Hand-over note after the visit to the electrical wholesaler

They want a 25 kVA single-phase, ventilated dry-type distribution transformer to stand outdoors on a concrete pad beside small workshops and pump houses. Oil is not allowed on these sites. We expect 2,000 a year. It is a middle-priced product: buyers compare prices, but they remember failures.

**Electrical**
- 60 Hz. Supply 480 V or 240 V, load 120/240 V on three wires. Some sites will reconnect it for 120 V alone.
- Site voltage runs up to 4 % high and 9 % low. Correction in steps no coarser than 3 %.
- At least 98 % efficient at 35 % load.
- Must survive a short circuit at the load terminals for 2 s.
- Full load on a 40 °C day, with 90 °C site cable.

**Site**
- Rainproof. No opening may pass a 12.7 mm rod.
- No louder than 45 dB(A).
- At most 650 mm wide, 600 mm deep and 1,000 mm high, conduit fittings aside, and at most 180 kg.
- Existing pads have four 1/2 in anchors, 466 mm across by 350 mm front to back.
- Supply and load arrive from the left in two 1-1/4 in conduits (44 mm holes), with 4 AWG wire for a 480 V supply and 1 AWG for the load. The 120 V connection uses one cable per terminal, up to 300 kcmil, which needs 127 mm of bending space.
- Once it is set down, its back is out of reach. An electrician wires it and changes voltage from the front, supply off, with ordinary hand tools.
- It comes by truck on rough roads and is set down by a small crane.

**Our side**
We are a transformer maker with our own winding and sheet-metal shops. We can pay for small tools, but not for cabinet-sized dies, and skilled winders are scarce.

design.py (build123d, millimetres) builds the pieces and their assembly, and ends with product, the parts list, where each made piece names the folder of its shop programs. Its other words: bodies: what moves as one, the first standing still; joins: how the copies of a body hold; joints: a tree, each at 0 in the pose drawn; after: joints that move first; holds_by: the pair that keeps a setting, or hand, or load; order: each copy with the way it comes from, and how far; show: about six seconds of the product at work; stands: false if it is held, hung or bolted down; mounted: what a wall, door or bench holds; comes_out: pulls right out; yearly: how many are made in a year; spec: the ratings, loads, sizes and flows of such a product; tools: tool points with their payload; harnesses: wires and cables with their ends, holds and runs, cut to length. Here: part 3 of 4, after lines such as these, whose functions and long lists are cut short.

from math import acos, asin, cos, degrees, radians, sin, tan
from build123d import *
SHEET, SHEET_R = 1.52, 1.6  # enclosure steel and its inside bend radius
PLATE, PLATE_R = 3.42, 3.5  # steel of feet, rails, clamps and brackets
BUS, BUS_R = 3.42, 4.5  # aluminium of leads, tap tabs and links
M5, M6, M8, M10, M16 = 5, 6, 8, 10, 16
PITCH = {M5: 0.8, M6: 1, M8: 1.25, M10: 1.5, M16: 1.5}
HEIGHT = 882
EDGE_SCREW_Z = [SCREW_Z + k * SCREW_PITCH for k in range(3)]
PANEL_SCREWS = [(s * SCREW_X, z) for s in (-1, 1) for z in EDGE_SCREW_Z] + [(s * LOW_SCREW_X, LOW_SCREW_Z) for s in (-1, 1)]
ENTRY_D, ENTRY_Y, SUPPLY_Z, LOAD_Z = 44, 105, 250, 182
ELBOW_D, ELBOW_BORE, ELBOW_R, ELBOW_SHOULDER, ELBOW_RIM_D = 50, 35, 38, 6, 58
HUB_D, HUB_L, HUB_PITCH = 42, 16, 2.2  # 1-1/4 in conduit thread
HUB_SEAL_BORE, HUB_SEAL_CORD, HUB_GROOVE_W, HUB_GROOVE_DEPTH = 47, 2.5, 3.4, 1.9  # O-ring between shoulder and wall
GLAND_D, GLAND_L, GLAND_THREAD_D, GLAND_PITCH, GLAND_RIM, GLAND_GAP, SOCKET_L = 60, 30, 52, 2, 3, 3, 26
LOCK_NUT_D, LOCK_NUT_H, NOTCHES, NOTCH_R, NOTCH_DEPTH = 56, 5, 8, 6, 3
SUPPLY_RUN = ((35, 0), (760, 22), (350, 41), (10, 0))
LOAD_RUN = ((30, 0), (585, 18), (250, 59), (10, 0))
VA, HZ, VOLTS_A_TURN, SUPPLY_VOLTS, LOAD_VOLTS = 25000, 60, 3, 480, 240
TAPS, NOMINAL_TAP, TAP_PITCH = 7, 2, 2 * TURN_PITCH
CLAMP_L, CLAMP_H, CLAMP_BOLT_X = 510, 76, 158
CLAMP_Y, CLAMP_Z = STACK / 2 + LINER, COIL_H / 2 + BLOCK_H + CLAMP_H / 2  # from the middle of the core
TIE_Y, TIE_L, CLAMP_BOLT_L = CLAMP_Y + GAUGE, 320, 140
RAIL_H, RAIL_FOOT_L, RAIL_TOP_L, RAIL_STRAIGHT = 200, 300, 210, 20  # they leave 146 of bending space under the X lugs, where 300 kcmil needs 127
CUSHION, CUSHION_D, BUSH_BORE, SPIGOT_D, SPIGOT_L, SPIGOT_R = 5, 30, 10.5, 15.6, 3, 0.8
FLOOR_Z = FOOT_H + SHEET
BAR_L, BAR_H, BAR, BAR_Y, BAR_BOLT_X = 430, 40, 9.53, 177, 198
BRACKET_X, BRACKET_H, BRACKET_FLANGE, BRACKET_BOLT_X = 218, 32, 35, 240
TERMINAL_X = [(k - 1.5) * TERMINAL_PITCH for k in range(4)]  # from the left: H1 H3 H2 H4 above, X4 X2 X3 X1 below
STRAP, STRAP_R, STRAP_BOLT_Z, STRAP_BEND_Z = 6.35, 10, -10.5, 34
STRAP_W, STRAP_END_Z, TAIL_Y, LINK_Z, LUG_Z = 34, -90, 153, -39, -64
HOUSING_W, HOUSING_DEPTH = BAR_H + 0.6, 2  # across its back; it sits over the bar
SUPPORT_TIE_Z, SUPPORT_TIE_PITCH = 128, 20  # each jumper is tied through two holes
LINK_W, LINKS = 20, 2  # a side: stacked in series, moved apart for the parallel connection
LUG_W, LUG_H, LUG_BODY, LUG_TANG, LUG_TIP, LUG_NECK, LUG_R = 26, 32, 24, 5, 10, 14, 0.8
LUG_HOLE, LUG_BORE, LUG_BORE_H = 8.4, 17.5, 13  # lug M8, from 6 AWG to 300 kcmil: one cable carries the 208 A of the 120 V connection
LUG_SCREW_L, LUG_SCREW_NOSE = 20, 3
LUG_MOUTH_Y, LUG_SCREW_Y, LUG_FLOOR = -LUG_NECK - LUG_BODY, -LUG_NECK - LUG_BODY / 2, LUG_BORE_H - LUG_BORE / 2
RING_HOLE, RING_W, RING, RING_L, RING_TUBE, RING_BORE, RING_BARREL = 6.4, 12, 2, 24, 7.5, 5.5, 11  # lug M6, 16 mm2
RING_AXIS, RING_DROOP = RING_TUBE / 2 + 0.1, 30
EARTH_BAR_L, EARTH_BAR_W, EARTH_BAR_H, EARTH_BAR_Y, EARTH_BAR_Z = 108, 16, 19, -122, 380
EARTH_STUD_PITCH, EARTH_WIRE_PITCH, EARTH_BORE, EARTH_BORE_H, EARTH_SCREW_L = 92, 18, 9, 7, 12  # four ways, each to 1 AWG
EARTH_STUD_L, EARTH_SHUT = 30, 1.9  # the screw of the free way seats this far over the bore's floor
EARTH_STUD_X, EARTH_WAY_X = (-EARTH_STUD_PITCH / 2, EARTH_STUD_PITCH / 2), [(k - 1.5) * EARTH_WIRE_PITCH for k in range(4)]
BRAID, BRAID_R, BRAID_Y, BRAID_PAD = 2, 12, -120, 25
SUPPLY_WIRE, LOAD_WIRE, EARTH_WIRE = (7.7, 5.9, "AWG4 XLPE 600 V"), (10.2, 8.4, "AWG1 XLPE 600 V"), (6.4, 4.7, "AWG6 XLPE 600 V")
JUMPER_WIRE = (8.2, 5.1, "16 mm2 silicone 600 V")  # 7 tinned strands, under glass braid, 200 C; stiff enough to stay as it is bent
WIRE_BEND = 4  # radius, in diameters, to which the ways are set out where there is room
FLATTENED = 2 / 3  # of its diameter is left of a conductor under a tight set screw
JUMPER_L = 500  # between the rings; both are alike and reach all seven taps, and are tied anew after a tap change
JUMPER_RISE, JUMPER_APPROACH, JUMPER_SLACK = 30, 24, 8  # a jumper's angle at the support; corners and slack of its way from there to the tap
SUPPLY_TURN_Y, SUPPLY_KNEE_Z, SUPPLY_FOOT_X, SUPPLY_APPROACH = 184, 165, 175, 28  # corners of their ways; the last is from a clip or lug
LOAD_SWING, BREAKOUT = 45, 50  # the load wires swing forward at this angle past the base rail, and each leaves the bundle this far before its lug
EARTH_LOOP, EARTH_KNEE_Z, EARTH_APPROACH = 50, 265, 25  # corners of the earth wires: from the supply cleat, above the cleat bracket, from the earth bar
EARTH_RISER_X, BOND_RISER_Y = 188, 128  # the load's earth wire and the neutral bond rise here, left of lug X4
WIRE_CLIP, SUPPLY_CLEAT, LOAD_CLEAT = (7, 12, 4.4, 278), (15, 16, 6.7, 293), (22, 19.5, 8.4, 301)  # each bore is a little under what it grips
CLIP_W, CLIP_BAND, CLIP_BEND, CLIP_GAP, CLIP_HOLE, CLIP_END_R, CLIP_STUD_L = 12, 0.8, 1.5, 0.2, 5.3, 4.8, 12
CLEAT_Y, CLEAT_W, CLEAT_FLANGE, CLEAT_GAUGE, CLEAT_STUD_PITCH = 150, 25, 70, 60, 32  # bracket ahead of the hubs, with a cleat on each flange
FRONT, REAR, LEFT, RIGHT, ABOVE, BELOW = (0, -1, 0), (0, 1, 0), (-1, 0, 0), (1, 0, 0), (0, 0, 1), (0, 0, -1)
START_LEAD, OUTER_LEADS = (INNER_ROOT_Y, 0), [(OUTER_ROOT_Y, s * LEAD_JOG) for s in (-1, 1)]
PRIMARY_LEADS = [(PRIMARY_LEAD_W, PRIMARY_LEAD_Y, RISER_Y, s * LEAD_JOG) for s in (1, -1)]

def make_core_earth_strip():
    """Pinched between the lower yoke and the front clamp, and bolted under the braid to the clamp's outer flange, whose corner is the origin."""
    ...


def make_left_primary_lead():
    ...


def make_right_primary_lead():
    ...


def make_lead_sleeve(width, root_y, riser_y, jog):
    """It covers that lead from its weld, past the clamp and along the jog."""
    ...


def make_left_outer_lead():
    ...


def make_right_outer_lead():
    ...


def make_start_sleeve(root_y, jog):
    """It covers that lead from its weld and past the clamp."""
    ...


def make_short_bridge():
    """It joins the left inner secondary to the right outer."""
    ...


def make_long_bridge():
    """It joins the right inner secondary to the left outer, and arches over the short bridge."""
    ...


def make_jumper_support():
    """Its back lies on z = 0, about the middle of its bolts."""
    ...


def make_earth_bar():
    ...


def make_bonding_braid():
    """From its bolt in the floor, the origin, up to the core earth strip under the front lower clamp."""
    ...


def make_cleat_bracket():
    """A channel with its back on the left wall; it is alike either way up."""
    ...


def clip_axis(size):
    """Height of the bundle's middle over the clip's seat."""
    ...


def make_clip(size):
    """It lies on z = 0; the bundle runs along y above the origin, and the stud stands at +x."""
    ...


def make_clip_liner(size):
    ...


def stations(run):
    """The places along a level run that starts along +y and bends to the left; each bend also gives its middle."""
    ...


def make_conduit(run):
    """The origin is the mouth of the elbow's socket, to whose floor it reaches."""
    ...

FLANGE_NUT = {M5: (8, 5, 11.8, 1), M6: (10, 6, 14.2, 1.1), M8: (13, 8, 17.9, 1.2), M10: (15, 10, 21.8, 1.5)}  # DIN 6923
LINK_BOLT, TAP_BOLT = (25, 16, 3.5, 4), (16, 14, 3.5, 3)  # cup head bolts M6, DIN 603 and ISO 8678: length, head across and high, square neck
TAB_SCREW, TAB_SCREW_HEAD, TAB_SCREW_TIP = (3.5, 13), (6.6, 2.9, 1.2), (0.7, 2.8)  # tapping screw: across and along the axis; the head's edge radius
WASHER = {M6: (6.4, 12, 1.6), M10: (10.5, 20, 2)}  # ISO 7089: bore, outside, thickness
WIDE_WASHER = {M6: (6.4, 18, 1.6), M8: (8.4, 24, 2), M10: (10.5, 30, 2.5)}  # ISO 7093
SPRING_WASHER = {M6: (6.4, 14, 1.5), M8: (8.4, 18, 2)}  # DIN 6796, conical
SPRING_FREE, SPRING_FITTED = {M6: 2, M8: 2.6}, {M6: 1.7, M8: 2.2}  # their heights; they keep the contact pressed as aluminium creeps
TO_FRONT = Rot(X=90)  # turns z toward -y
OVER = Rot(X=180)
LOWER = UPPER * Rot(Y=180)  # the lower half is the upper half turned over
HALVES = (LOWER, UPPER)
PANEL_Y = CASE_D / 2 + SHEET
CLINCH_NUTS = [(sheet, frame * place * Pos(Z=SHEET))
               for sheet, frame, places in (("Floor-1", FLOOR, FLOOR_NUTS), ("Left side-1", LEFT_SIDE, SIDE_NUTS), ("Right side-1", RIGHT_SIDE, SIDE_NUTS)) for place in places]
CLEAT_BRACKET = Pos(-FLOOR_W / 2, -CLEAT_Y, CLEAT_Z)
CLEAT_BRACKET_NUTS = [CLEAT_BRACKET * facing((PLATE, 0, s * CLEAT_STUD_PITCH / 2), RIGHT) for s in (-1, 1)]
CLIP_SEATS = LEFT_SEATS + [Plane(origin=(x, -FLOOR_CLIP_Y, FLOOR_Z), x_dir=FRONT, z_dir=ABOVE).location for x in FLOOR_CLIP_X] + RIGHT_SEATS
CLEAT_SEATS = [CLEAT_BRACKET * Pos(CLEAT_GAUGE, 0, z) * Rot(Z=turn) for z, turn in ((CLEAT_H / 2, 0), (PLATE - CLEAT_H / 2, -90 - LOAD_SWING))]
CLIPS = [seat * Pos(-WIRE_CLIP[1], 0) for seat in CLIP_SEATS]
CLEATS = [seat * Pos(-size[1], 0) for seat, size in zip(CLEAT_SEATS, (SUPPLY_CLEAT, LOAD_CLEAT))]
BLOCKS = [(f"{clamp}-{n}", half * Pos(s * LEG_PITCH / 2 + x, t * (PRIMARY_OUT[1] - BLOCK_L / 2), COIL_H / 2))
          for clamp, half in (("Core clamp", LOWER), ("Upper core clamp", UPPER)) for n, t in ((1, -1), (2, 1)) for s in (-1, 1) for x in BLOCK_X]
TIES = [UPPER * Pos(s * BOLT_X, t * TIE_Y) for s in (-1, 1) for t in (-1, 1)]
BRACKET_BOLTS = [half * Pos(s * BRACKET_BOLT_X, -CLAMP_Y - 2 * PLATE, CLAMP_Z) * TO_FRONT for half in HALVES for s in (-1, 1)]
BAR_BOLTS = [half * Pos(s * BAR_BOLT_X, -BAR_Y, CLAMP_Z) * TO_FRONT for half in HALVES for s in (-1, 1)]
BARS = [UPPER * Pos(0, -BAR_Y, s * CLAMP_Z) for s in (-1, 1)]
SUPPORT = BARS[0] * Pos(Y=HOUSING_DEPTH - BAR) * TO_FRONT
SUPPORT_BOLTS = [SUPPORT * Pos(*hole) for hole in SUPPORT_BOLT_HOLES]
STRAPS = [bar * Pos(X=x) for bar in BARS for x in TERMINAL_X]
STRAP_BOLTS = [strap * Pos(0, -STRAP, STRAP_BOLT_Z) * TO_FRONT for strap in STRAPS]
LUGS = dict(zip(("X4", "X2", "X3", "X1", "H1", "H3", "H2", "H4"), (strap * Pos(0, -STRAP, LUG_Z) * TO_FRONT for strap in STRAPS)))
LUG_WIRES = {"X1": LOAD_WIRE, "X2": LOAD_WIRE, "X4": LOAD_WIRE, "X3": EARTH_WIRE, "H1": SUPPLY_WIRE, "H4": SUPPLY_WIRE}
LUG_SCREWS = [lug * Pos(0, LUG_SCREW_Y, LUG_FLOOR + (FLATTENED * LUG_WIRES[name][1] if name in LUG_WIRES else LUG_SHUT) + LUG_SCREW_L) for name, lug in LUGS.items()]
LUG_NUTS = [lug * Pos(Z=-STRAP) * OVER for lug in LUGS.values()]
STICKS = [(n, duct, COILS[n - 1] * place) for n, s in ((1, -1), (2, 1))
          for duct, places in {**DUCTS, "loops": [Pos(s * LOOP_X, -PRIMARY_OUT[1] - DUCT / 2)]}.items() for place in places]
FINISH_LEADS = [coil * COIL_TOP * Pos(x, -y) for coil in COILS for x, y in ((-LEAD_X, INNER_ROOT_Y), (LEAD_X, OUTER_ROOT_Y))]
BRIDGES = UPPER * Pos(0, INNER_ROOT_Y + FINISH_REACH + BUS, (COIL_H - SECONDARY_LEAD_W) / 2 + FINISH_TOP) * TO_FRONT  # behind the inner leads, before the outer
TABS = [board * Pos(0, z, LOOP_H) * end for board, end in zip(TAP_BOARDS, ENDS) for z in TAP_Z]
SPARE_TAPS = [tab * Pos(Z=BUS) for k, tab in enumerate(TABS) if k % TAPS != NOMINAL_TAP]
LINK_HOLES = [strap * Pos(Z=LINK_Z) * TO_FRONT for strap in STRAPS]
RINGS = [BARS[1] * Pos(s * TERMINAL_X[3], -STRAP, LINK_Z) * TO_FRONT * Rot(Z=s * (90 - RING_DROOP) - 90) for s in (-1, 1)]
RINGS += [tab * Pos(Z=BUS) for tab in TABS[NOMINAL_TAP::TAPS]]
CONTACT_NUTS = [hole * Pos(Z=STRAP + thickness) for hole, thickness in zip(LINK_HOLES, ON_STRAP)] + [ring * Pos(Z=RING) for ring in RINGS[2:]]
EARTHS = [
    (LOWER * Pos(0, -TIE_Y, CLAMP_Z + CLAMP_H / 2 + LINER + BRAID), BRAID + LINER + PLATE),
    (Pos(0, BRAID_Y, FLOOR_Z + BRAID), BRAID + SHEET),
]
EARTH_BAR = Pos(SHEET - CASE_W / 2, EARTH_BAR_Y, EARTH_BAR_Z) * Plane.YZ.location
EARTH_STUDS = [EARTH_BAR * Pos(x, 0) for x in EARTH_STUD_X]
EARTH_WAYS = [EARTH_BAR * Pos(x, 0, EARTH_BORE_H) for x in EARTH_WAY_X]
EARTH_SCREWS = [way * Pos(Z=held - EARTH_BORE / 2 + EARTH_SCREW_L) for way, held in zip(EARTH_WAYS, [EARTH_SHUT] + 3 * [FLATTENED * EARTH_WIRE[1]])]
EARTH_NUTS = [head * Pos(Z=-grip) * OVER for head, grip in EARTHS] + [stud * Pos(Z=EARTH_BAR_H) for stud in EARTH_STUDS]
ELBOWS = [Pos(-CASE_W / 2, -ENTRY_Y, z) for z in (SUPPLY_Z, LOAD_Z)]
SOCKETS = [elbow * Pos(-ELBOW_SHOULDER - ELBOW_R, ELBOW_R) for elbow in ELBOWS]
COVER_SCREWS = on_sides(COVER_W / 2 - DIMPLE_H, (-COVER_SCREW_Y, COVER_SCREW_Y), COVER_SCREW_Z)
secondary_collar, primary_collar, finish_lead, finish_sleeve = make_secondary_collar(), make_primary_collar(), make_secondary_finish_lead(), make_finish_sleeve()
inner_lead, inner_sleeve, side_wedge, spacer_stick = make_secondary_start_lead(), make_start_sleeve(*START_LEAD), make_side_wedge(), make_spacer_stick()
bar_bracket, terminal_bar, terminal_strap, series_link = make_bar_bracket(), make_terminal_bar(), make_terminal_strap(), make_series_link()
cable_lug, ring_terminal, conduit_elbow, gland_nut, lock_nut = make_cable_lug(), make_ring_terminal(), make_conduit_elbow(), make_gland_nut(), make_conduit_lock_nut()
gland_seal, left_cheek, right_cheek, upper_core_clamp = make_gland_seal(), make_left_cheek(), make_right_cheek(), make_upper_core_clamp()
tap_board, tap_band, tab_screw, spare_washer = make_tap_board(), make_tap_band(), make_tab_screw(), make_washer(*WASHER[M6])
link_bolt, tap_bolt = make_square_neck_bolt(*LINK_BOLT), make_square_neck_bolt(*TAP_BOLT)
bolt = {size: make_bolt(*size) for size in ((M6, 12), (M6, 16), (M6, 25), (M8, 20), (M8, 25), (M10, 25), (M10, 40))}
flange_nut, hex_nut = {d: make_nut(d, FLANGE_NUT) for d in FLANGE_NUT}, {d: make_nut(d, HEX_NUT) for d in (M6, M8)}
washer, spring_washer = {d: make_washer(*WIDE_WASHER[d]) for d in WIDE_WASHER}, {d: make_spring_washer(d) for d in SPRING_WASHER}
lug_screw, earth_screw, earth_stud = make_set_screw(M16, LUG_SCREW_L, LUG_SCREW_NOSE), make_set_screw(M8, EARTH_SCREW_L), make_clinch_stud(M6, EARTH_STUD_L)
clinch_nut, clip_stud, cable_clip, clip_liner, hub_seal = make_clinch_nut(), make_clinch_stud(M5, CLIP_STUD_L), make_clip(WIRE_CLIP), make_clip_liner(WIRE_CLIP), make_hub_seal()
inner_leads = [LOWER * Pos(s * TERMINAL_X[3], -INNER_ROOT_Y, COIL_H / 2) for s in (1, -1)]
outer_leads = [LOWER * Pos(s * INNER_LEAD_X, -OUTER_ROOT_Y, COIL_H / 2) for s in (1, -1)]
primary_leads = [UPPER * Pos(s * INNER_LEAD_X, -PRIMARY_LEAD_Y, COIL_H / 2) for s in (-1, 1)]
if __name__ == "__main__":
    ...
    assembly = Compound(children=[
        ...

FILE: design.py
        outer_leads[0] * make_left_outer_lead(),  # Left outer lead-1
        outer_leads[1] * make_right_outer_lead(),  # Right outer lead-1
        *[place * finish_lead for place in FINISH_LEADS],  # Secondary finish lead
        BRIDGES * make_short_bridge(),  # Short bridge-1
        BRIDGES * make_long_bridge(),  # Long bridge-1
        primary_leads[0] * make_left_primary_lead(),  # Left primary lead-1
        primary_leads[1] * make_right_primary_lead(),  # Right primary lead-1
        *[place * inner_sleeve for place in inner_leads],  # Secondary sleeve
        outer_leads[0] * make_start_sleeve(*OUTER_LEADS[0]),  # Left outer sleeve-1
        outer_leads[1] * make_start_sleeve(*OUTER_LEADS[1]),  # Right outer sleeve-1
        *[place * finish_sleeve for place in FINISH_LEADS],  # Finish sleeve
        primary_leads[0] * make_lead_sleeve(*PRIMARY_LEADS[0]),  # Left primary sleeve-1
        primary_leads[1] * make_lead_sleeve(*PRIMARY_LEADS[1]),  # Right primary sleeve-1

        *[half * Pos(0, -CLAMP_Y - PLATE, CLAMP_Z) * Rot(Y=turn) * Pos(BRACKET_X, 0) * bar_bracket for half in HALVES for turn in (0, 180)],  # Bar bracket
        *[place * bolt[M8, 20] for place in BRACKET_BOLTS],  # Bracket bolt
        *[place * Pos(Z=-2 * PLATE) * OVER * flange_nut[M8] for place in BRACKET_BOLTS],  # Bracket nut
        *[bar * TO_FRONT * terminal_bar for bar in BARS],  # Terminal bar
        *[place * bolt[M6, 25] for place in BAR_BOLTS],  # Bar bolt
        *[place * Pos(Z=-BAR - PLATE) * OVER * flange_nut[M6] for place in BAR_BOLTS],  # Bar nut
        *[place * terminal_strap for place in STRAPS],  # Terminal strap
        *[place * bolt[M6, 25] for place in STRAP_BOLTS],  # Strap bolt
        *[place * Pos(Z=-STRAP - BAR) * OVER * flange_nut[M6] for place in STRAP_BOLTS],  # Strap nut
        *[place * cable_lug for place in LUGS.values()],  # Cable lug
        *[place * lug_screw for place in LUG_SCREWS],  # Lug screw
        *[place * Pos(Z=LUG_TANG) * bolt[M8, 25] for place in LUGS.values()],  # Lug bolt
        *[place * washer[M8] for place in LUG_NUTS],  # Lug washer
        *[place * Pos(Z=WIDE_WASHER[M8][2]) * spring_washer[M8] for place in LUG_NUTS],  # Lug spring washer
        *[place * Pos(Z=WIDE_WASHER[M8][2] + SPRING_FITTED[M8]) * hex_nut[M8] for place in LUG_NUTS],  # Lug nut
        *[bar * Pos(0, -STRAP - k * BUS, LINK_Z) * TO_FRONT * series_link for k in range(LINKS) for bar in BARS],  # Series link
        SUPPORT * Pos(Z=-BAR) * Rot(Y=180) * make_jumper_support(),  # Jumper support-1
        *[place * bolt[M6, 25] for place in SUPPORT_BOLTS],  # Support bolt
        *[place * Pos(Z=HOUSING_DEPTH - 2 * BAR) * OVER * flange_nut[M6] for place in SUPPORT_BOLTS],  # Support nut
        *[place * ring_terminal for place in RINGS],  # Ring terminal
        *[place * OVER * link_bolt for place in LINK_HOLES],  # Link bolt
        *[place * OVER * tap_bolt for place in TABS],  # Tap bolt
        *[place * spare_washer for place in SPARE_TAPS],  # Spare tap washer
        *[place * Pos(Z=WASHER[M6][2]) * hex_nut[M6] for place in SPARE_TAPS],  # Spare tap nut
        *[place * washer[M6] for place in CONTACT_NUTS],  # Terminal washer
        *[place * Pos(Z=WIDE_WASHER[M6][2]) * spring_washer[M6] for place in CONTACT_NUTS],  # Terminal spring washer
        *[place * Pos(Z=WIDE_WASHER[M6][2] + SPRING_FITTED[M6]) * hex_nut[M6] for place in CONTACT_NUTS],  # Terminal nut

        LOWER * Rot(Z=180) * Pos(0, CLAMP_Y, CLAMP_Z + CLAMP_H / 2) * make_core_earth_strip(),  # Core earth strip-1
        Pos(0, BRAID_Y, FLOOR_Z) * make_bonding_braid(),  # Bonding braid-1
        *[place * bolt[M6, 16] for place, _ in EARTHS],  # Earth bolt
        *[place * Pos(Z=-SHEET) * earth_stud for place in EARTH_STUDS],  # Earth stud
        EARTH_BAR * make_earth_bar(),  # Earth bar-1
        *[place * flange_nut[M6] for place in EARTH_NUTS],  # Earth nut
        *[place * earth_screw for place in EARTH_SCREWS],  # Earth screw

        *[place * conduit_elbow for place in ELBOWS],  # Conduit elbow
        *[place * Pos(-HUB_GROOVE_DEPTH / 2, 0) * Rot(Y=90) * hub_seal for place in ELBOWS],  # Hub seal
        *[place * Pos(SHEET, 0) * Rot(Y=90) * lock_nut for place in ELBOWS],  # Conduit lock nut
        *[place * Pos(Y=GLAND_RIM + GLAND_GAP) * Rot(X=-90) * gland_nut for place in SOCKETS],  # Gland nut
        *[place * Pos(Y=SOCKET_L) * Rot(X=-90) * gland_seal for place in SOCKETS],  # Gland seal
        SOCKETS[0] * Pos(Y=SOCKET_L) * make_conduit(SUPPLY_RUN),  # Supply conduit-1
        SOCKETS[1] * Pos(Y=SOCKET_L) * make_conduit(LOAD_RUN),  # Load conduit-1
        CLEAT_BRACKET * make_cleat_bracket(),  # Cleat bracket-1
        *[place * Pos(Z=-PLATE - SHEET) * clip_stud for place in CLEAT_BRACKET_NUTS],  # Cleat bracket stud
        *[place * flange_nut[M5] for place in CLEAT_BRACKET_NUTS],  # Cleat bracket nut
        CLEATS[0] * make_clip(SUPPLY_CLEAT),  # Supply cleat-1
        CLEATS[0] * make_clip_liner(SUPPLY_CLEAT),  # Supply cleat liner-1
        CLEATS[1] * make_clip(LOAD_CLEAT),  # Load cleat-1
        CLEATS[1] * make_clip_liner(LOAD_CLEAT),  # Load cleat liner-1
        *[place * cable_clip for place in CLIPS],  # Cable clip
        *[place * clip_liner for place in CLIPS],  # Cable clip liner
        *[seat * Pos(Z=-sheet) * clip_stud for seats, sheet in ((CLIP_SEATS, SHEET), (CLEAT_SEATS, PLATE)) for seat in seats],  # Clip stud
        *[seat * Pos(Z=2 * CLIP_BAND + CLIP_GAP) * flange_nut[M5] for seat in CLIP_SEATS + CLEAT_SEATS],  # Clip nut
    ])


# ---------------------------------------------------------------- Product
GREY, BLACK = "#a6b2b2 paint", "black paint"
WHITE, BRAIDED = "white plastic", "white fabric"
STEEL, FRAME_STEEL, CORE_STEEL = "steel DC01", "mild steel S235", "grain-oriented electrical steel"
CONDUCTOR, TAB_ALLOY, LUG_ALLOY, COPPER = "aluminium 1350", "aluminium 6101-T6", "aluminium 6061-T6", "copper ETP"  # the conductor is half hard, H14
LAMINATE, PULTRUSION = "GPO-3 laminate", "pultruded GRP"  # the laminate serves only the terminal bars and the jumper support, which stand clear of the coils
ARAMID, RUBBER = "aramid paper", "rubber CR"
# All that touches the windings is ordered in these grades
ARAMID_GRADE, GLASS_GRADE, PULTRUSION_GRADE = (f"{grade}, thermal class 220" for grade in ("aramid paper", "glass cloth", "high-temperature glass polyester"))
JUMPER_TIE = "cable tie 3.6 wide, ETFE, 170 C"
ELBOW_UNIT = "liquid-tight conduit connector, 90 degrees, 1-1/4 in"
CONDUIT = {"bought": "liquid-tight flexible conduit, 1-1/4 in", "material": "PVC", "finish": "#8b909c plastic"}
UNSCREWED, LUG_UNSCREWED, PANEL_OFF, COVER_OFF = 13 * 360, 17 * 360, 600, 300

LEAD_ON_STRAP = {1: "Secondary start lead-1", 2: "Left outer lead-1", 3: "Right outer lead-1", 4: "Secondary start lead-2",
                 6: "Left primary lead-1", 7: "Right primary lead-1"}
BRIDGE_ON_LEAD = {1: "Short bridge-1", 2: "Long bridge-1", 3: "Long bridge-1", 4: "Short bridge-1"}
SLING_PULL = 770  # N in each of the four lifting ears: twice its share of the weight
SHUNT = 2300  # N sideways on core and coils in transport: twice their weight
PRIMARY_AMPS, SECONDARY_AMPS = round(VA / (0.9 * SUPPLY_VOLTS)), round(VA / LOAD_VOLTS)  # at full load; the primary's on the lowest tap, 10 % under nominal
HAND_PUSH, LUG_TORQUE = 150, 31  # N and N m while the unit is wired, with the largest cable


def made(material, finish, *names):
    return {name: {"folder": name.lower().replace(" ", "_"), "material": material, "finish": finish} for name in names}


def thread(male, d, pitch, start, end):
    return {"male": male, "d": d, "pitch": pitch, "from": start, "to": end}


def flange_bolts(d, length, grams, *names, kind="hex"):
    return {name: {"bought": f"{kind} flange bolt M{d} x {length}, class 8.8, zinc plated, DIN 6921", "material": "steel, class 8.8", "finish": "zinc steel",
                   "grams": grams, "threads": [thread(True, d, PITCH[d], [0, 0, -2 * PITCH[d]], [0, 0, -length])]} for name in names}


def flange_nuts(d, grams, *names):
    return {name: {"bought": f"serrated flange nut M{d}, class 8, zinc plated, DIN 6923", "material": "steel, class 8", "finish": "zinc steel",
                   "grams": grams, "threads": [thread(False, d, PITCH[d], [0, 0, 0], [0, 0, FLANGE_NUT[d][1]])]} for name in names}


def square_neck_bolt(sizes, standard, grams):
    length, *_, neck = sizes
    return {"bought": f"carriage bolt M6 x {length}, {standard}, class 8.8, zinc plated", "material": "steel, class 8.8", "finish": "zinc steel",
            "grams": grams, "threads": [thread(True, M6, PITCH[M6], [0, 0, -neck - 2 * PITCH[M6]], [0, 0, -length])]}


def wide_washer(d, grams):
    _, outside, thickness = WIDE_WASHER[d]
    return {"bought": f"large or penny washer ISO7093 M{d}, {outside} x {thickness}, zinc steel", "material": "mild steel", "finish": "zinc steel", "grams": grams}


def conical_washer(d, grams):
    sizes = " x ".join(str(size) for size in SPRING_WASHER[d])
    return {"bought": f"conical spring washer M{d}, DIN 6796, {sizes}, {SPRING_FREE[d]} high when free",
            "material": "spring steel", "finish": "zinc steel", "grams": grams}


def sleeving(bore, grams, *names):
    return {name: {"bought": f"glass braid sleeving, {bore} mm bore, class 220", "material": "fabric", "finish": BRAIDED, "grams": grams} for name in names}


def p_clip(name, size, band_grams, liner_grams):
    """Its band is not magnetic, so the current of a single wire within it does not heat it."""
    unit = f"P-clip {size[0]} mm, band {CLIP_W} wide, rubber-lined stainless steel, M5 hole {size[1]} from its middle"
    return {name: {"bought": unit, "material": "stainless steel 304", "finish": "stainless steel", "grams": band_grams},
            f"{name} liner": {"bought": unit, "material": "rubber EPDM", "finish": "black rubber", "grams": liner_grams}}


def copies(name, first, last=None):
    return [f"{name}-{k}" for k in range(first, (last or first) + 1)]


def lined(name, first, last=None):
    return copies(name, first, last) + copies(f"{name} liner", first, last)


def put(names, way, travel):
    return {"put": names, "from": way, "travel": travel}


def put_by(names, *moves):
    """Its way in, from its place outward, as (way, travel)."""
    return {"put": names, "path": [[travel * c for c in way] for way, travel in moves]}


def put_inside(names, way, travel, out):
    """For a fastener within a channel: off its seat, then out through the channel's open side or end."""
    return put_by(names, (way, travel), (out, 60))


def left_and_right(name, count, way, travel):
    return [put_inside(copies(name, 1, count // 2), way, travel, LEFT), put_inside(copies(name, count // 2 + 1, count), way, travel, RIGHT)]


def clinched(sheet, *ways):
    """The sheet's nuts, pressed in from the inside, one face after the other."""
    return [put([f"Clinch nut-{k}" for k, (host, place) in enumerate(CLINCH_NUTS, 1) if host == sheet and place.z_axis.direction == Vector(way)], way, 20) for way in ways]


def sticks(coil, *ducts):
    return [f"Duct stick-{k}" for k, (n, duct, _) in enumerate(STICKS, 1) if n == coil and duct in ducts]


def corner_sticks(coil, *ducts):
    return [copy for duct in ducts for copy in copies(f"{duct.capitalize()} corner stick", 4 * coil - 3, 4 * coil)]


def at_taps(name, coil):
    return copies(name, (coil - 1) * TAPS + 1, coil * TAPS)


def tap_board_steps(n):
    tabs = [f"@tap {k}" for k in range((n - 1) * TAPS + 1, n * TAPS + 1)]
    return [{"put": copies("Tap board", n)}, put(tabs, FRONT, 20), put(at_taps("Tab screw", n), FRONT, 30)]


def coil_steps(n, hand):
    # Each lead is welded to the free end of the strip, clear of the coil, and taped before that turn is laid; the sticks are wound in
    return [
        {"put": copies("Coil tube", n)},
        {"put": copies("Inner secondary winding", n), "in_place": "wound"},
        put(copies("Secondary start lead", n), BELOW, 70),
        put(copies("Secondary finish lead", 2 * n - 1), ABOVE, 70),
        {"put": copies("Layer wrap", n), "in_place": "wound"},
        {"put": copies("Outer secondary winding", n), "in_place": "wound"},
        put([f"{hand} outer lead-1"], BELOW, 70),
        put(copies("Secondary finish lead", 2 * n), ABOVE, 110),
        put(sticks(n, "secondary") + corner_sticks(n, "secondary"), ABOVE, 310),
        {"put": copies("Secondary collar", 2 * n - 1, 2 * n), "in_place": "wound"},
        {"put": copies("Winding barrier", n), "in_place": "wound"},
        {"put": [f"{hand} primary winding-1"], "in_place": "wound"},
        put([f"{hand} primary lead-1"], ABOVE, 70),
        put(sticks(n, "main", "primary") + corner_sticks(n, "main", "primary"), ABOVE, 310),
        put([f"@tap board {n}"], FRONT, 60),  # the tabs are welded to the loops over a copper bar, which shields the layer
        put(sticks(n, "loops"), ABOVE, 240),  # it takes the place of that bar
        {"put": copies("Primary collar", 2 * n - 1, 2 * n), "in_place": "wound"},
        {"put": copies("Tap band", 2 * n - 1, 2 * n), "in_place": "wound"},
        {"put": [f"Secondary sleeve-{n}", f"{hand} outer sleeve-1", f"{hand} primary sleeve-1", *copies("Finish sleeve", 2 * n - 1, 2 * n)], "in_place": "threaded"},
    ]


def coil_joins(n, hand):
    tube, paper, barrier, board = (f"{name}-{n}" for name in ("Coil tube", "Layer wrap", "Winding barrier", "Tap board"))
    inner, outer = f"Inner secondary winding-{n}", f"Outer secondary winding-{n}"
    primary, bands = f"{hand} primary winding-1", copies("Tap band", 2 * n - 1, 2 * n)
    wedges, spacers = copies("Coil wedge", 2 * n - 1, 2 * n) + copies("Side wedge", 2 * n - 1, 2 * n), copies("Spacer stick", 2 * n - 1, 2 * n)
    varnished = {
        inner: [tube, paper],
        outer: [paper, barrier, *copies("Secondary collar", 2 * n - 1, 2 * n), *sticks(n, "secondary"), *corner_sticks(n, "secondary")],
        barrier: sticks(n, "main") + corner_sticks(n, "main"),
        primary: [*copies("Primary collar", 2 * n - 1, 2 * n), *sticks(n, "main", "primary", "loops"), *corner_sticks(n, "main", "primary"), *spacers, board],
        board: bands,
        **{f"Primary collar-{k}": copies("Tap band", k) for k in (2 * n - 1, 2 * n)},
        tube: wedges,
        "Coil partition-1": spacers,
        f"Core leg-{n}": wedges + copies("Core yoke", 1, 2),
        f"Secondary start lead-{n}": copies("Secondary sleeve", n),
        f"{hand} outer lead-1": [f"{hand} outer sleeve-1"],
        **{f"Secondary finish lead-{k}": copies("Finish sleeve", k) for k in (2 * n - 1, 2 * n)},
        f"{hand} primary lead-1": [f"{hand} primary sleeve-1"],
    }
    welded = {
        inner: [f"Secondary start lead-{n}", f"Secondary finish lead-{2 * n - 1}"],
        outer: [f"{hand} outer lead-1", f"Secondary finish lead-{2 * n}"],
        primary: [f"{hand} primary lead-1", *at_taps("Tap tab", n)],
    }
    return [[other, host, how] for how, pairs in (("glue", varnished), ("weld", welded)) for host, others in pairs.items() for other in others]


def screw_joint(name, place, d, turn, **more):
    return {"name": name, "type": "screw", "on": "frame", "moves": name, "at": tuple(place.position),
            "axis": tuple(place.z_axis.direction), "pitch": PITCH[d], "range": [0, turn], **more}


def bent(radius, *corners):
    """Length and points of a way that runs straight from corner to corner and rounds each."""
    line = [Vector(corner) for corner in corners]
    ways = [(b - a).normalized() for a, b in zip(line, line[1:])]
    length, points = sum((b - a).length for a, b in zip(line, line[1:])), []
    for corner, a, b in zip(line[1:], ways, ways[1:]):
        half = radians(a.get_angle(b)) / 2
        tangent, crown = radius * tan(half), radius / cos(half) - radius
        length -= 2 * (tangent - radius * half)
        points += [corner - a * tangent, corner + (b - a).normalized() * crown, corner + b * tangent]
    return round(length), [xyz(point) for point in points]


def xyz(point):
    return [round(c, 2) for c in Vector(point)]


def lay(nodes, wire, start, *way, **more):
    """A run from an end or hold, by the corners of its way, to the next."""
    *corners, end = way
    length, points = bent(WIRE_BEND * wire[0], nodes[start]["at"], *corners, nodes[end]["at"])
    return {"via": [start, length, *points, end], **more}


def conductor(net, start, end, wire, colour, *amps):
    return [net, start, end, f"{wire[2]} {colour}", *amps]


def ring_end(k, on):
    ring = Plane(RINGS[k - 1])
    return {"on": on, "drawn": f"Ring terminal-{k}", "by": "ring M6", "at": xyz(ring.from_local_coords((RING_L, 0, RING_AXIS))), "out": xyz(ring.x_dir)}


def lug_end(name):
    """At the lug's mouth. The wire is stripped 26, and lies on the floor of the bore right through the lug, under the set screw."""
    k = list(LUGS).index(name) + 1
    at = LUGS[name] * Pos(0, LUG_MOUTH_Y, LUG_FLOOR + FLATTENED * LUG_WIRES[name][1] / 2)
    return {"on": f"Cable lug-{k}", "by": "screw", "at": xyz(at.position), "out": BELOW}


def earth_end(way):
    """At the mouth of a way, counted from the front. The wire is stripped 18, and passes right through the bar."""
    at = EARTH_WAYS[way - 1] * Pos(0, -EARTH_BAR_W / 2, (FLATTENED * EARTH_WIRE[1] - EARTH_BORE) / 2)
    return {"on": "Earth bar-1", "by": "screw", "at": xyz(at.position), "out": BELOW}


def under(end, distance):
    return Vector(end["at"]) - Vector(0, 0, distance)


def clipped(name, k, place, size):
    return {"by": f"{name} liner-{k}", "at": xyz((place * Pos(Z=clip_axis(size))).position), "along": xyz(place.y_axis.direction), "after": f"{name}-{k}"}


def entry(n, name, shape, cleat):
    """The open end, and the run from it through a conduit, its elbow and one bend to the cleat."""
    halves = [(size, angle / 2) if angle else (size / 2, 0) for size, angle in shape for _ in range(2)]
    along = [SOCKETS[n] * Pos(Y=SOCKET_L) * place for place in stations(halves)]
    mouth, hub, grip, heading = along[0].position, ELBOWS[n].position, Vector(cleat["at"]), Vector(cleat["along"])
    length, points = bent(ELBOW_R, mouth, (mouth.X, hub.Y, hub.Z), grip + heading * (hub.Y - grip.Y) / heading.Y, grip)
    length += round(sum(size * radians(angle) if angle else size for size, angle in shape))
    end = {"by": "open", "at": xyz(along[-1].position), "out": xyz(-along[-1].y_axis.direction)}
    return end, {"via": ["site", length, *[xyz(place.position) for place in along[-6:3:-1]], *points, "cleat"], "in": name}


def jumper(net, on_strap, on_tap):
    """From the ring on an outer strap, in a loop under the near coil's taps to the support, and up to the ring on the far coil's tap."""
    ends = {net: ring_end(on_strap, f"Terminal strap-{list(LUGS).index(net) + 1}"), "tap": ring_end(on_tap, at_taps("Tap tab", on_tap - 2)[NOMINAL_TAP])}
    s, start, tap = -ends["tap"]["out"][0], Vector(ends[net]["at"]), Vector(ends["tap"]["at"])
    tie = (SUPPORT * Pos(0, SUPPORT_TIE_Z, (s * (BAR + JUMPER_WIRE[0]) - BAR) / 2)).position
    rise = Vector(s * cos(radians(JUMPER_RISE)), 0, sin(radians(JUMPER_RISE)))
    tail, points = bent(WIRE_BEND * JUMPER_WIRE[0], tie, tie + rise * JUMPER_APPROACH, tap - Vector(s * JUMPER_APPROACH, 0), tap)
    tail += JUMPER_SLACK
    loop = [xyz((-s * BAR_BOLT_X, start.Y, (start.Z + tie.Z) / 2)), xyz((-s * TERMINAL_X[3], start.Y, tie.Z))]
    return {"name": f"Tap jumper {net}", "after": f"Ring terminal-{on_strap}", "ends": ends,
            "holds": {"tie": {"tie": "Jumper support-1", "at": xyz(tie), "along": xyz(rise), "grade": JUMPER_TIE}},
            "runs": [{"via": [net, JUMPER_L - tail, *loop, "tie", tail, *points[1::3], "tap"], "cover": "braid"}],
            "wires": [conductor(net, f"{net}.1", "tap.1", JUMPER_WIRE, "black", PRIMARY_AMPS)]}


def supply_wiring():
    """From the cleat L1 rises in the left front corner; L2 crosses on the floor, clear of the X lugs and the coils' heat, and rises in the right one."""
    holds = {"cleat": clipped("Supply cleat", 1, CLEATS[0], SUPPLY_CLEAT),
             **{f"clip{k}": clipped("Cable clip", k, place, WIRE_CLIP) for k, place in enumerate(CLIPS, 1)}}
    site, conduit = entry(0, "Supply conduit-1", SUPPLY_RUN, holds["cleat"])
    ends = {"site": site, "H1": lug_end("H1"), "H4": lug_end("H4"), "earth": earth_end(2)}
    nodes, x, (_, *on_floor), (wall, y, top) = ends | holds, holds["cleat"]["at"][0], holds["clip3"]["at"], holds["clip7"]["at"]
    runs = [
        conduit,
        lay(nodes, SUPPLY_WIRE, "cleat", (x, y, SUPPLY_Z), under(holds["clip1"], SUPPLY_APPROACH), "clip1"),
        lay(nodes, SUPPLY_WIRE, "cleat", *[(x, -SUPPLY_TURN_Y, z) for z in (SUPPLY_Z, SUPPLY_KNEE_Z)], (-SUPPLY_FOOT_X, *on_floor), "clip3"),
        lay(nodes, SUPPLY_WIRE, "clip5", (SUPPLY_FOOT_X, *on_floor), (wall, y, SUPPLY_KNEE_Z), "clip6"),
        *[lay(nodes, SUPPLY_WIRE, f"clip{k}", f"clip{k + 1}") for k in (1, 3, 4, 6)],
        *[lay(nodes, SUPPLY_WIRE, clip, (s * wall, y, top + SUPPLY_APPROACH), under(ends[lug], SUPPLY_APPROACH), lug)
          for s, clip, lug in ((-1, "clip2", "H1"), (1, "clip7", "H4"))],
        lay(nodes, EARTH_WIRE, "cleat", (x, -CLEAT_Y - EARTH_LOOP, SUPPLY_Z), under(ends["earth"], EARTH_APPROACH), "earth"),
    ]
    wires = [conductor("L1>H1", "site.1", "H1.1", SUPPLY_WIRE, "brown", PRIMARY_AMPS),
             conductor("L2>H4", "site.2", "H4.1", SUPPLY_WIRE, "orange", PRIMARY_AMPS),
             conductor("PE", "site.3", "earth.1", EARTH_WIRE, "green")]
    return {"name": "Supply", "after": "Supply conduit-1", "ends": ends, "holds": holds, "runs": runs, "wires": wires}


def load_wiring():
    """From the cleat the bundle runs straight under the X lugs, tied against the forces of a short circuit; the neutral bond runs back along it."""
    lugs = {name: lug_end(name) for name in ("X4", "X2", "X3", "X1")}
    y = lugs["X4"]["at"][1]
    holds = {"cleat": clipped("Load cleat", 1, CLEATS[1], LOAD_CLEAT),
             **{f"fork{k}": {"at": xyz((x - BREAKOUT, y, LOAD_Z)), "along": RIGHT} for k, x in enumerate(TERMINAL_X[:3], 1)}}
    site, conduit = entry(1, "Load conduit-1", LOAD_RUN, holds["cleat"])
    ends = {"site": site, **lugs, "earth": earth_end(3), "bond": earth_end(4)}
    nodes, grip, heading = ends | holds, Vector(holds["cleat"]["at"]), Vector(holds["cleat"]["along"])
    risers = {"earth": grip + heading * (-EARTH_RISER_X - grip.X) / heading.X, "bond": Vector(-EARTH_RISER_X, -BOND_RISER_Y, LOAD_Z)}
    runs = [
        conduit,
        lay(nodes, LOAD_WIRE, "cleat", grip + heading * (y - grip.Y) / heading.Y, "fork1"),
        lay(nodes, LOAD_WIRE, "fork1", "fork2", cover="ties"),
        lay(nodes, LOAD_WIRE, "fork2", "fork3", cover="ties"),
        *[lay(nodes, LUG_WIRES[name], fork, (*lug["at"][:2], LOAD_Z), name) for fork, (name, lug) in zip(("fork1", "fork2", "fork3", "fork3"), lugs.items())],
        *[lay(nodes, EARTH_WIRE, start, foot, (foot.X, foot.Y, EARTH_KNEE_Z), under(ends[name], EARTH_APPROACH), name) for start, (name, foot) in zip(("cleat", "fork1"), risers.items())],
    ]
    wires = [conductor("X1", "X1.1", "site.1", LOAD_WIRE, "black", SECONDARY_AMPS),
             conductor("N", "X2.1", "site.2", LOAD_WIRE, "white", SECONDARY_AMPS),
             conductor("X4", "X4.1", "site.3", LOAD_WIRE, "red", SECONDARY_AMPS),
             conductor("PE", "earth.1", "site.4", EARTH_WIRE, "green"),
             conductor("N>PE", "X3.1", "bond.1", EARTH_WIRE, "green")]
    return {"name": "Load", "after": "Load conduit-1", "ends": ends, "holds": holds, "runs": runs, "wires": wires}


PANEL_JOINTS = [screw_joint(f"panel screw {k}", Pos(x, -PANEL_Y, z) * TO_FRONT, M6, UNSCREWED, comes_out=True) for k, (x, z) in enumerate(PANEL_SCREWS, 1)]
COVER_JOINTS = [screw_joint(f"cover screw {k}", place, M6, UNSCREWED, comes_out=True) for k, place in enumerate(COVER_SCREWS, 1)]
LUG_JOINTS = [screw_joint(f"lug screw {k}", place, M16, LUG_UNSCREWED, comes_out=True) for k, place in enumerate(LUG_SCREWS, 1)]
CASE_SCREWS = [joint["name"] for joint in PANEL_JOINTS + COVER_JOINTS]

product = {
    "name": "Ventilated dry-type distribution transformer, 25 kVA single-phase",
    "yearly": 2000,
    "pieces": {
        **made(STEEL, GREY, "Floor", "Left side", "Right side", "Access panel", "Grille", "Weathershield", "Left cheek", "Right cheek", "Top cover"),
        **made(FRAME_STEEL, GREY, "Foot", "Cleat bracket"),
        **made("polyester film", WHITE, "Nameplate", "Warning label", "Hood label"),
        **made(FRAME_STEEL, BLACK, "Base rail", "Rail brace", "Core clamp", "Upper core clamp", "Bar bracket"),
        **made(RUBBER, "black rubber", "Isolation pad"),
        **made(CORE_STEEL, "dark grey varnish", "Core leg", "Core yoke"),
        **made(ARAMID, "#e6d9b0 plastic", "Clamp liner", "Coil partition"),
        **made("insulation winding", "#e6d9b0 plastic", "Coil tube", "Layer wrap", "Winding barrier"),
        **made("insulation winding", "#c98a2e plastic", "Secondary collar", "Primary collar", "Tap band"),
        **made("aluminium winding", "#e8c883 plastic", "Inner secondary winding", "Outer secondary winding", "Left primary winding", "Right primary winding"),
        **made(PULTRUSION, "#efe8cf plastic", "Duct stick", "Spacer stick", "Coil wedge", "Side wedge", "Coil block", "Tap board"),
        **made(PULTRUSION, "#efe8cf plastic", "Secondary corner stick", "Main corner stick", "Primary corner stick"),
        **made(LAMINATE, "#b23226 plastic", "Terminal bar", "Jumper support"),
        **made(CONDUCTOR, "aluminium", "Secondary start lead", "Left outer lead", "Right outer lead", "Left primary lead", "Right primary lead"),
        **made(CONDUCTOR, "aluminium", "Secondary finish lead", "Short bridge", "Long bridge"),
        **made(TAB_ALLOY, "tin", "Tap tab"),
        **made(CONDUCTOR, "tin", "Terminal strap", "Series link"),
        **made(COPPER, "tin", "Core earth strip"),
        "Cable lug": {"bought": "set-screw cable lug, 6 AWG to 300 kcmil, AL9CU, M8, with a rib against turning", "material": LUG_ALLOY, "finish": "tin", "grams": 41,
                      "threads": [thread(False, M16, PITCH[M16], [0, LUG_SCREW_Y, LUG_H], [0, LUG_SCREW_Y, LUG_BORE_H])]},
        "Lug screw": {"bought": f"socket set screw M16 x {PITCH[M16]} x {LUG_SCREW_L}, sold with its lug", "material": LUG_ALLOY, "finish": "tin", "grams": 9,
                      "threads": [thread(True, M16, PITCH[M16], [0, 0, 0], [0, 0, -LUG_SCREW_L])]},
        "Earth bar": {"bought": "earth bar, 4 ways, 14 to 1 AWG, AL9CU", "material": LUG_ALLOY, "finish": "tin", "grams": 80,
                      "threads": [thread(False, M8, PITCH[M8], [x, 0, EARTH_BAR_H], [x, 0, EARTH_BORE_H]) for x in EARTH_WAY_X]},
        "Isolation bush": {"bought": f"flanged rubber isolating bush for an M10 bolt, flange {CUSHION_D}", "material": RUBBER, "finish": "black rubber", "grams": 5},
        **sleeving(15, 2, "Secondary sleeve", "Left outer sleeve", "Right outer sleeve", "Finish sleeve"),
        **sleeving(10, 3, "Left primary sleeve", "Right primary sleeve"),
        **p_clip("Cable clip", WIRE_CLIP, 4.7, 0.8),
        **p_clip("Supply cleat", SUPPLY_CLEAT, 6.6, 1.6),
        **p_clip("Load cleat", LOAD_CLEAT, 8.2, 2.3),
        "Ring terminal": {"bought": "bare ring terminal 16 mm2, M6", "material": "copper, tinned", "finish": "tin", "grams": 4.9},
        "Bonding braid": {"bought": "earth braid 25 mm2 with pressed ends, M6", "material": "copper, tinned", "finish": "tin", "grams": 70},
        "Conduit elbow": {"bought": ELBOW_UNIT, "material": "PA6", "finish": "#c9c9c7 plastic", "grams": 130, "threads": [
            thread(True, HUB_D, HUB_PITCH, [0, 0, 0], [HUB_L, 0, 0]),
            thread(True, GLAND_THREAD_D, GLAND_PITCH, *([-ELBOW_SHOULDER - ELBOW_R, ELBOW_R + y, 0] for y in (GLAND_RIM, SOCKET_L)))]},
        "Gland nut": {"bought": ELBOW_UNIT, "material": "PA6", "finish": "#c9c9c7 plastic", "grams": 30, "threads": [
            thread(False, GLAND_THREAD_D, GLAND_PITCH, [0, 0, 0], [0, 0, SOCKET_L - GLAND_RIM - GLAND_GAP])]},
        "Gland seal": {"bought": ELBOW_UNIT, "material": "rubber EPDM", "finish": "black rubber", "grams": 5},
        "Conduit lock nut": {"bought": "conduit lock nut, 1-1/4 in", "material": "mild steel", "finish": "zinc steel", "grams": 35, "threads": [
            thread(False, HUB_D, HUB_PITCH, [0, 0, 0], [0, 0, LOCK_NUT_H])]},
        "Supply conduit": {**CONDUIT, "grams": 340},
        "Load conduit": {**CONDUIT, "grams": 290},
        **flange_bolts(M6, 12, 7.5, "Panel screw", "Grille screw", "Side screw", "Hood screw", "Cover screw", kind="serrated hex"),
        **flange_bolts(M6, 16, 8.2, "Earth bolt"),
        **flange_bolts(M6, 25, 9.8, "Bar bolt", "Strap bolt", "Support bolt"),
        **flange_bolts(M8, 20, 17.1, "Foot bolt", "Brace bolt", "Bracket bolt", kind="serrated hex"),
        **flange_bolts(M8, 25, 18.7, "Lug bolt"),
        **flange_bolts(M10, 25, 30.1, "Rail bolt", kind="serrated hex"),
        **flange_bolts(M10, 40, 37.7, "Mount bolt"),
        **flange_nuts(M5, 2.1, "Clip nut", "Cleat bracket nut"),
        **flange_nuts(M6, 3.8, "Bar nut", "Strap nut", "Support nut", "Earth nut"),
        **flange_nuts(M8, 7.9, "Foot nut", "Brace nut", "Bracket nut"),
        **flange_nuts(M10, 13, "Rail nut", "Clamp nut", "Tie nut", "Tie back nut"),
        "Link bolt": square_neck_bolt(LINK_BOLT, "DIN 603", 7.8),
        "Tap bolt": square_neck_bolt(TAP_BOLT, "ISO 8678, short square neck", 5.4),
        "Tab screw": {"bought": f"TAPPING {TAB_SCREW[0]}x{TAB_SCREW[1]}"},
        "Mount washer": wide_washer(M10, 12.2),
        "Lug washer": wide_washer(M8, 6.2),
        "Terminal washer": wide_washer(M6, 2.8),
        "Lug spring washer": conical_washer(M8, 3.1),
        "Terminal spring washer": conical_washer(M6, 1.4),
        "Mount nut": {"bought": "ISO7040 M10"},
        "Clamp bolt": {"bought": f"ISO4017 M10x{CLAMP_BOLT_L}"},
        "Clamp washer": {"bought": "ISO7089 M10"},
        "Tie rod": {"bought": f"ROD M10x{TIE_L}"},
        "Lug nut": {"bought": "ISO4032 M8"},
        "Terminal nut": {"bought": "ISO4032 M6"},
        "Spare tap washer": {"bought": "ISO7089 M6"},
        "Spare tap nut": {"bought": "ISO4032 M6"},
        "Earth stud": {"bought": f"STUD M6x{EARTH_STUD_L}"},
        "Clip stud": {"bought": f"STUD M5x{CLIP_STUD_L}"},
        "Cleat bracket stud": {"bought": f"STUD M5x{CLIP_STUD_L}"},
        "Clinch nut": {"bought": "CLINCH M6"},
        "Hub seal": {"bought": f"ORING {HUB_SEAL_BORE}x{HUB_SEAL_CORD}", "material": "rubber EPDM"},
        "Earth screw": {"bought": f"ISO4026 M8x{EARTH_SCREW_L}"},
    },
    "bodies": {
        "frame": ["Floor-1"],
        "front panel": ["Access panel-1", "Nameplate-1", "Warning label-1"],
        "cover": ["Top cover-1", "Warning label-2"],
        **{f"{name.lower()} {k}": [f"{name}-{k}"] for name, joints in (("Panel screw", PANEL_JOINTS), ("Cover screw", COVER_JOINTS), ("Lug screw", LUG_JOINTS))
           for k in range(1, len(joints) + 1)},
    },
    "joins": [
        *coil_joins(1, "Left"),
        *coil_joins(2, "Right"),
        *[[lead_copy, f"Terminal strap-{k}", "weld"] for k, lead_copy in LEAD_ON_STRAP.items()],  # TIG
        *[[f"Secondary finish lead-{k}", bridge, "weld"] for k, bridge in BRIDGE_ON_LEAD.items()],  # TIG
        *[[f"Coil block-{k}", clamp, "glue"] for k, (clamp, _) in enumerate(BLOCKS, 1)],  # pressed by the tie rods and varnished
        *[[f"Clamp liner-{k + 1}", f"Core yoke-{k // 2 + 1}", "glue"] for k in range(4)],  # pressed by the clamp bolts and varnished
        *[[f"{hand} cheek-{n}", f"Weathershield-{n}", "weld"] for hand in ("Left", "Right") for n in (1, 2)],  # spot welds
        # Nuts and studs are clinched before coating: they have no interference, the sheet flows into an undercut of the shank
        *[[f"Clinch nut-{k}", sheet, "press"] for k, (sheet, _) in enumerate(CLINCH_NUTS, 1)],
        *[[stud, "Left side-1", "press"] for stud in copies("Earth stud", 1, 2) + copies("Clip stud", 1, 2) + copies("Cleat bracket stud", 1, 2)],
        *[[stud, "Floor-1", "press"] for stud in copies("Clip stud", 3, 5)],
        *[[stud, "Right side-1", "press"] for stud in copies("Clip stud", 6, 7)],
        *[[stud, "Cleat bracket-1", "press"] for stud in copies("Clip stud", 8, 9)],
        ["Gland seal-1", "Supply conduit-1", "clamp"],
        ["Gland seal-2", "Load conduit-1", "clamp"],
        ["Nameplate-1", "Access panel-1", "glue"],
        ["Warning label-1", "Access panel-1", "glue"],
        ["Warning label-2", "Top cover-1", "glue"],
        ["Hood label-1", "Weathershield-1", "glue"],
    ],
    "joints": [
        *PANEL_JOINTS,
        *COVER_JOINTS,
        {"name": "front panel", "type": "slide", "on": "frame", "moves": "front panel", "at": [0, -PANEL_Y, EDGE_SCREW_Z[1]], "axis": FRONT, "range": [0, PANEL_OFF],
         "comes_out": True, "holds_by": "hand", "after": {joint["name"]: UNSCREWED for joint in PANEL_JOINTS}},
        {"name": "cover", "type": "slide", "on": "frame", "moves": "cover", "at": [0, 0, HEIGHT], "axis": ABOVE, "range": [0, COVER_OFF],
         "comes_out": True, "holds_by": "hand", "after": {joint["name"]: UNSCREWED for joint in COVER_JOINTS}},
        *LUG_JOINTS,  # at 0 a screw is tight on the flattened strands
    ],
    # Supply: 480 V, 60 Hz, 52 A (58 A on the lowest tap) from an outside 70 A breaker, by the upper conduit to lugs H1 and H4 (4 AWG); its earth wire (6 AWG) to way 2 of the earth bar.
    # Primary: H1, jumper, nominal tap of the right coil, its lead, H2, link, H3, lead of the left coil, its nominal tap, jumper, H4.
    # Secondary: X1, right inner, long bridge, left outer, X2, link, X3, right outer, short bridge, left inner, X4.
    # Load: 120/240 V, 104 A, from lugs X1, X2 and X4 (1 AWG) by the lower conduit to an outside 125 A breaker; its earth wire (6 AWG) from way 3.
    # The neutral X2-X3 is bonded from lug X3 to way 4 (6 AWG); way 1 is for the site's earth electrode. No lug or way takes more than one wire.
    # For 120 V alone, the links join X1 to X3 and X2 to X4; X1 and X4 take one cable each (208 A) from the 2 in knockout, and X2 takes the bond.
    # The conduits and their wires run on to the two breakers, which stand apart; here they end in the open
    # Earth: core, strip, braid, floor, left side, earth bar; the braid is bought ready-made, and one bolt holds it and the strip on a bare patch of the front lower clamp.
    # From there: rails (on bare seats), rear lower clamp, tie rods, upper clamps. The teeth of the frame's and the case's bolts and nuts bond each piece through its paint.
    "harnesses": [jumper("H4", 2, 3), jumper("H1", 1, 4), load_wiring(), supply_wiring()],
    "order": [
        {"put": ["Floor-1"]},
        *clinched("Floor-1", REAR, FRONT, RIGHT, LEFT),
        put(copies("Clip stud", 3, 5), BELOW, 20),
        put(["Foot-1"], RIGHT, 100),
        put(["Foot-2"], LEFT, 100),
        put(copies("Foot bolt", 1, 4), ABOVE, 50),
        *left_and_right("Foot nut", 4, BELOW, 20),
        put(copies("Isolation pad", 1, 4), ABOVE, 40),
        *[{"group": f"tap {n}", "steps": [{"put": copies("Tap tab", n)}, put(copies("Tap bolt", n), REAR, 30)]} for n in range(1, len(TABS) + 1)],
        *[{"group": f"tap board {n}", "steps": tap_board_steps(n)} for n in (1, 2)],
        {"group": "left coil", "steps": coil_steps(1, "Left")},
        {"group": "right coil", "steps": coil_steps(2, "Right")},
        {"group": "partition", "steps": [{"put": ["Coil partition-1"]}, put(copies("Spacer stick", 1, 2), LEFT, 20), put(copies("Spacer stick", 3, 4), RIGHT, 20)]},
        *[{"group": f"strap {n}", "steps": [{"put": copies("Terminal strap", n)}, put(copies("Link bolt", n), REAR, 30)]} for n in range(1, len(STRAPS) + 1)],
        *[{"group": f"tie {n}", "steps": [{"put": copies("Tie rod", n)}, put(copies("Tie back nut", 2 * n - 1), ABOVE, 40), put(copies("Tie back nut", 2 * n), BELOW, 40)]}
          for n in range(1, len(TIES) + 1)],  # the outer nuts are drawn up by hand, then the back nuts lock them through the flanges
        {"group": "core and coils", "steps": [
            {"put": ["Core yoke-1"]},
            put(copies("Core leg", 1, 2), ABOVE, 100),  # legs and yokes are laced together sheet by sheet
            put(["Clamp liner-1"], FRONT, 20),
            put(["Clamp liner-2"], REAR, 20),
            put(["Core clamp-1"], FRONT, 20),
            put(["Core clamp-2"], REAR, 20),
            put(["Core earth strip-1"], BELOW, 40),
            put(copies("Clamp washer", 1, 2), FRONT, 60),
            put(copies("Clamp bolt", 1, 2), FRONT, 190),
            put(copies("Clamp nut", 1, 2), REAR, 60),  # all clamp nuts to 5 N m only; the varnish locks them
            put(["Bonding braid-1"], BELOW, 20),
            put_inside(["Earth bolt-1"], BELOW, 25, REAR),
            put_inside(["Earth nut-1"], ABOVE, 20, FRONT),
            put(copies("Base rail", 1, 2), BELOW, 20),
            put(["Rail brace-1"], BELOW, RAIL_H),
            put(copies("Brace bolt", 1, 2), LEFT, 70),
            put(copies("Brace bolt", 3, 4), RIGHT, 70),
            put_by(copies("Brace nut", 1, 2), (RIGHT, 20), (REAR, 170)),
            put_by(copies("Brace nut", 3, 4), (LEFT, 20), (REAR, 170)),
            *left_and_right("Rail bolt", 4, BELOW, 30),
            *left_and_right("Rail nut", 4, ABOVE, 22),
            put(copies("Coil block", 1, len(BLOCKS) // 2), ABOVE, 400),
            put(["@left coil", "@right coil"], ABOVE, 450),
            put(["@partition"], ABOVE, 360),
            put(copies("Coil wedge", 1, 4) + copies("Side wedge", 1, 4), ABOVE, 350),
            put(["Core yoke-2"], ABOVE, 100),
            put(copies("Coil block", len(BLOCKS) // 2 + 1, len(BLOCKS)), ABOVE, 120),
            put(copies("Clamp liner", 3, 4), ABOVE, 100),
            put([f"@tie {n}" for n in range(1, len(TIES) + 1)], ABOVE, 100),
            put(copies("Upper core clamp", 1, 2), ABOVE, 100),
            put(copies("Clamp washer", 3, 4), FRONT, 120),
            put(copies("Clamp bolt", 3, 4), FRONT, 260),
            put(copies("Clamp nut", 3, 4), REAR, 90),
            put_inside(["Tie nut-1", "Tie nut-3"], ABOVE, 16, LEFT),
            put_inside(["Tie nut-5", "Tie nut-7"], ABOVE, 16, RIGHT),
            put_inside(["Tie nut-2", "Tie nut-4"], BELOW, 16, LEFT),
            put_inside(["Tie nut-6", "Tie nut-8"], BELOW, 16, RIGHT),
            put(["Short bridge-1", "Long bridge-1"], ABOVE, 100),
            put(copies("Bar bracket", 2, 3), RIGHT, 100),
            put(["Bar bracket-1", "Bar bracket-4"], LEFT, 100),
            put(copies("Bracket bolt", 1, 4), FRONT, 140),
            put_inside(copies("Bracket nut", 2, 3), REAR, 20, LEFT),
            put_inside(["Bracket nut-1", "Bracket nut-4"], REAR, 20, RIGHT),
            put(copies("Terminal bar", 1, 2), FRONT, 40),
            put(copies("Bar bolt", 1, 4), FRONT, 40),
            put(copies("Bar nut", 1, 4), REAR, 15),
            put([f"@strap {n}" for n in range(1, len(STRAPS) + 1)], FRONT, 50),
            put(copies("Strap bolt", 1, 8), FRONT, 40),
            put_by(copies("Strap nut", 1, 4), (REAR, 12), (RIGHT, 30), (BELOW, 80)),
            put_by(copies("Strap nut", 5, 8), (REAR, 12), (RIGHT, 30), (ABOVE, 80)),
            # With the straps bolted to their bars, the leads are dressed onto their tails and welded, with a chill clamp on the strap; the laps take up 5 mm either way.
            # Then core and coils are dipped and baked, with contact faces, their bolts and the braid masked
            put(copies("Cable lug", 1, 8), FRONT, 30),
            put(copies("Lug bolt", 1, 8), FRONT, 60),
            *[put_by(copies(f"Lug {part}", 1, 8), (REAR, travel), (BELOW, 60), (FRONT, 80)) for part, travel in (("washer", 15), ("spring washer", 13), ("nut", 11))],
            put(copies("Series link", 1, 2), FRONT, 40),
            put(copies("Series link", 3, 4), FRONT, 40),
            put(["Jumper support-1"], FRONT, 50),
            put(copies("Support bolt", 1, 2), FRONT, 70),
            put_by(["Support nut-1"], (REAR, 14), (BELOW, 110), (FRONT, 90)),
            put_by(["Support nut-2"], (REAR, 14), (ABOVE, 170), (FRONT, 90)),
            put(copies("Ring terminal", 2, 3), FRONT, 80),  # each pair comes crimped on its jumper; H4's goes behind the support, then H1's before it
            put(["Ring terminal-1", "Ring terminal-4"], FRONT, 80),
            *[put(copies(f"Terminal {part}", 1, len(CONTACT_NUTS)), FRONT, 70) for part in ("washer", "spring washer", "nut")],  # to 6 N m
            *[put(copies(f"Spare tap {part}", 1, len(SPARE_TAPS)), FRONT, 70) for part in ("washer", "nut")],
        ]},
        put(["@core and coils"], ABOVE, 100),
        *left_and_right("Isolation bush", 4, ABOVE, 20),
        *left_and_right("Mount washer", 4, ABOVE, 20),
        *left_and_right("Mount bolt", 4, ABOVE, 50),
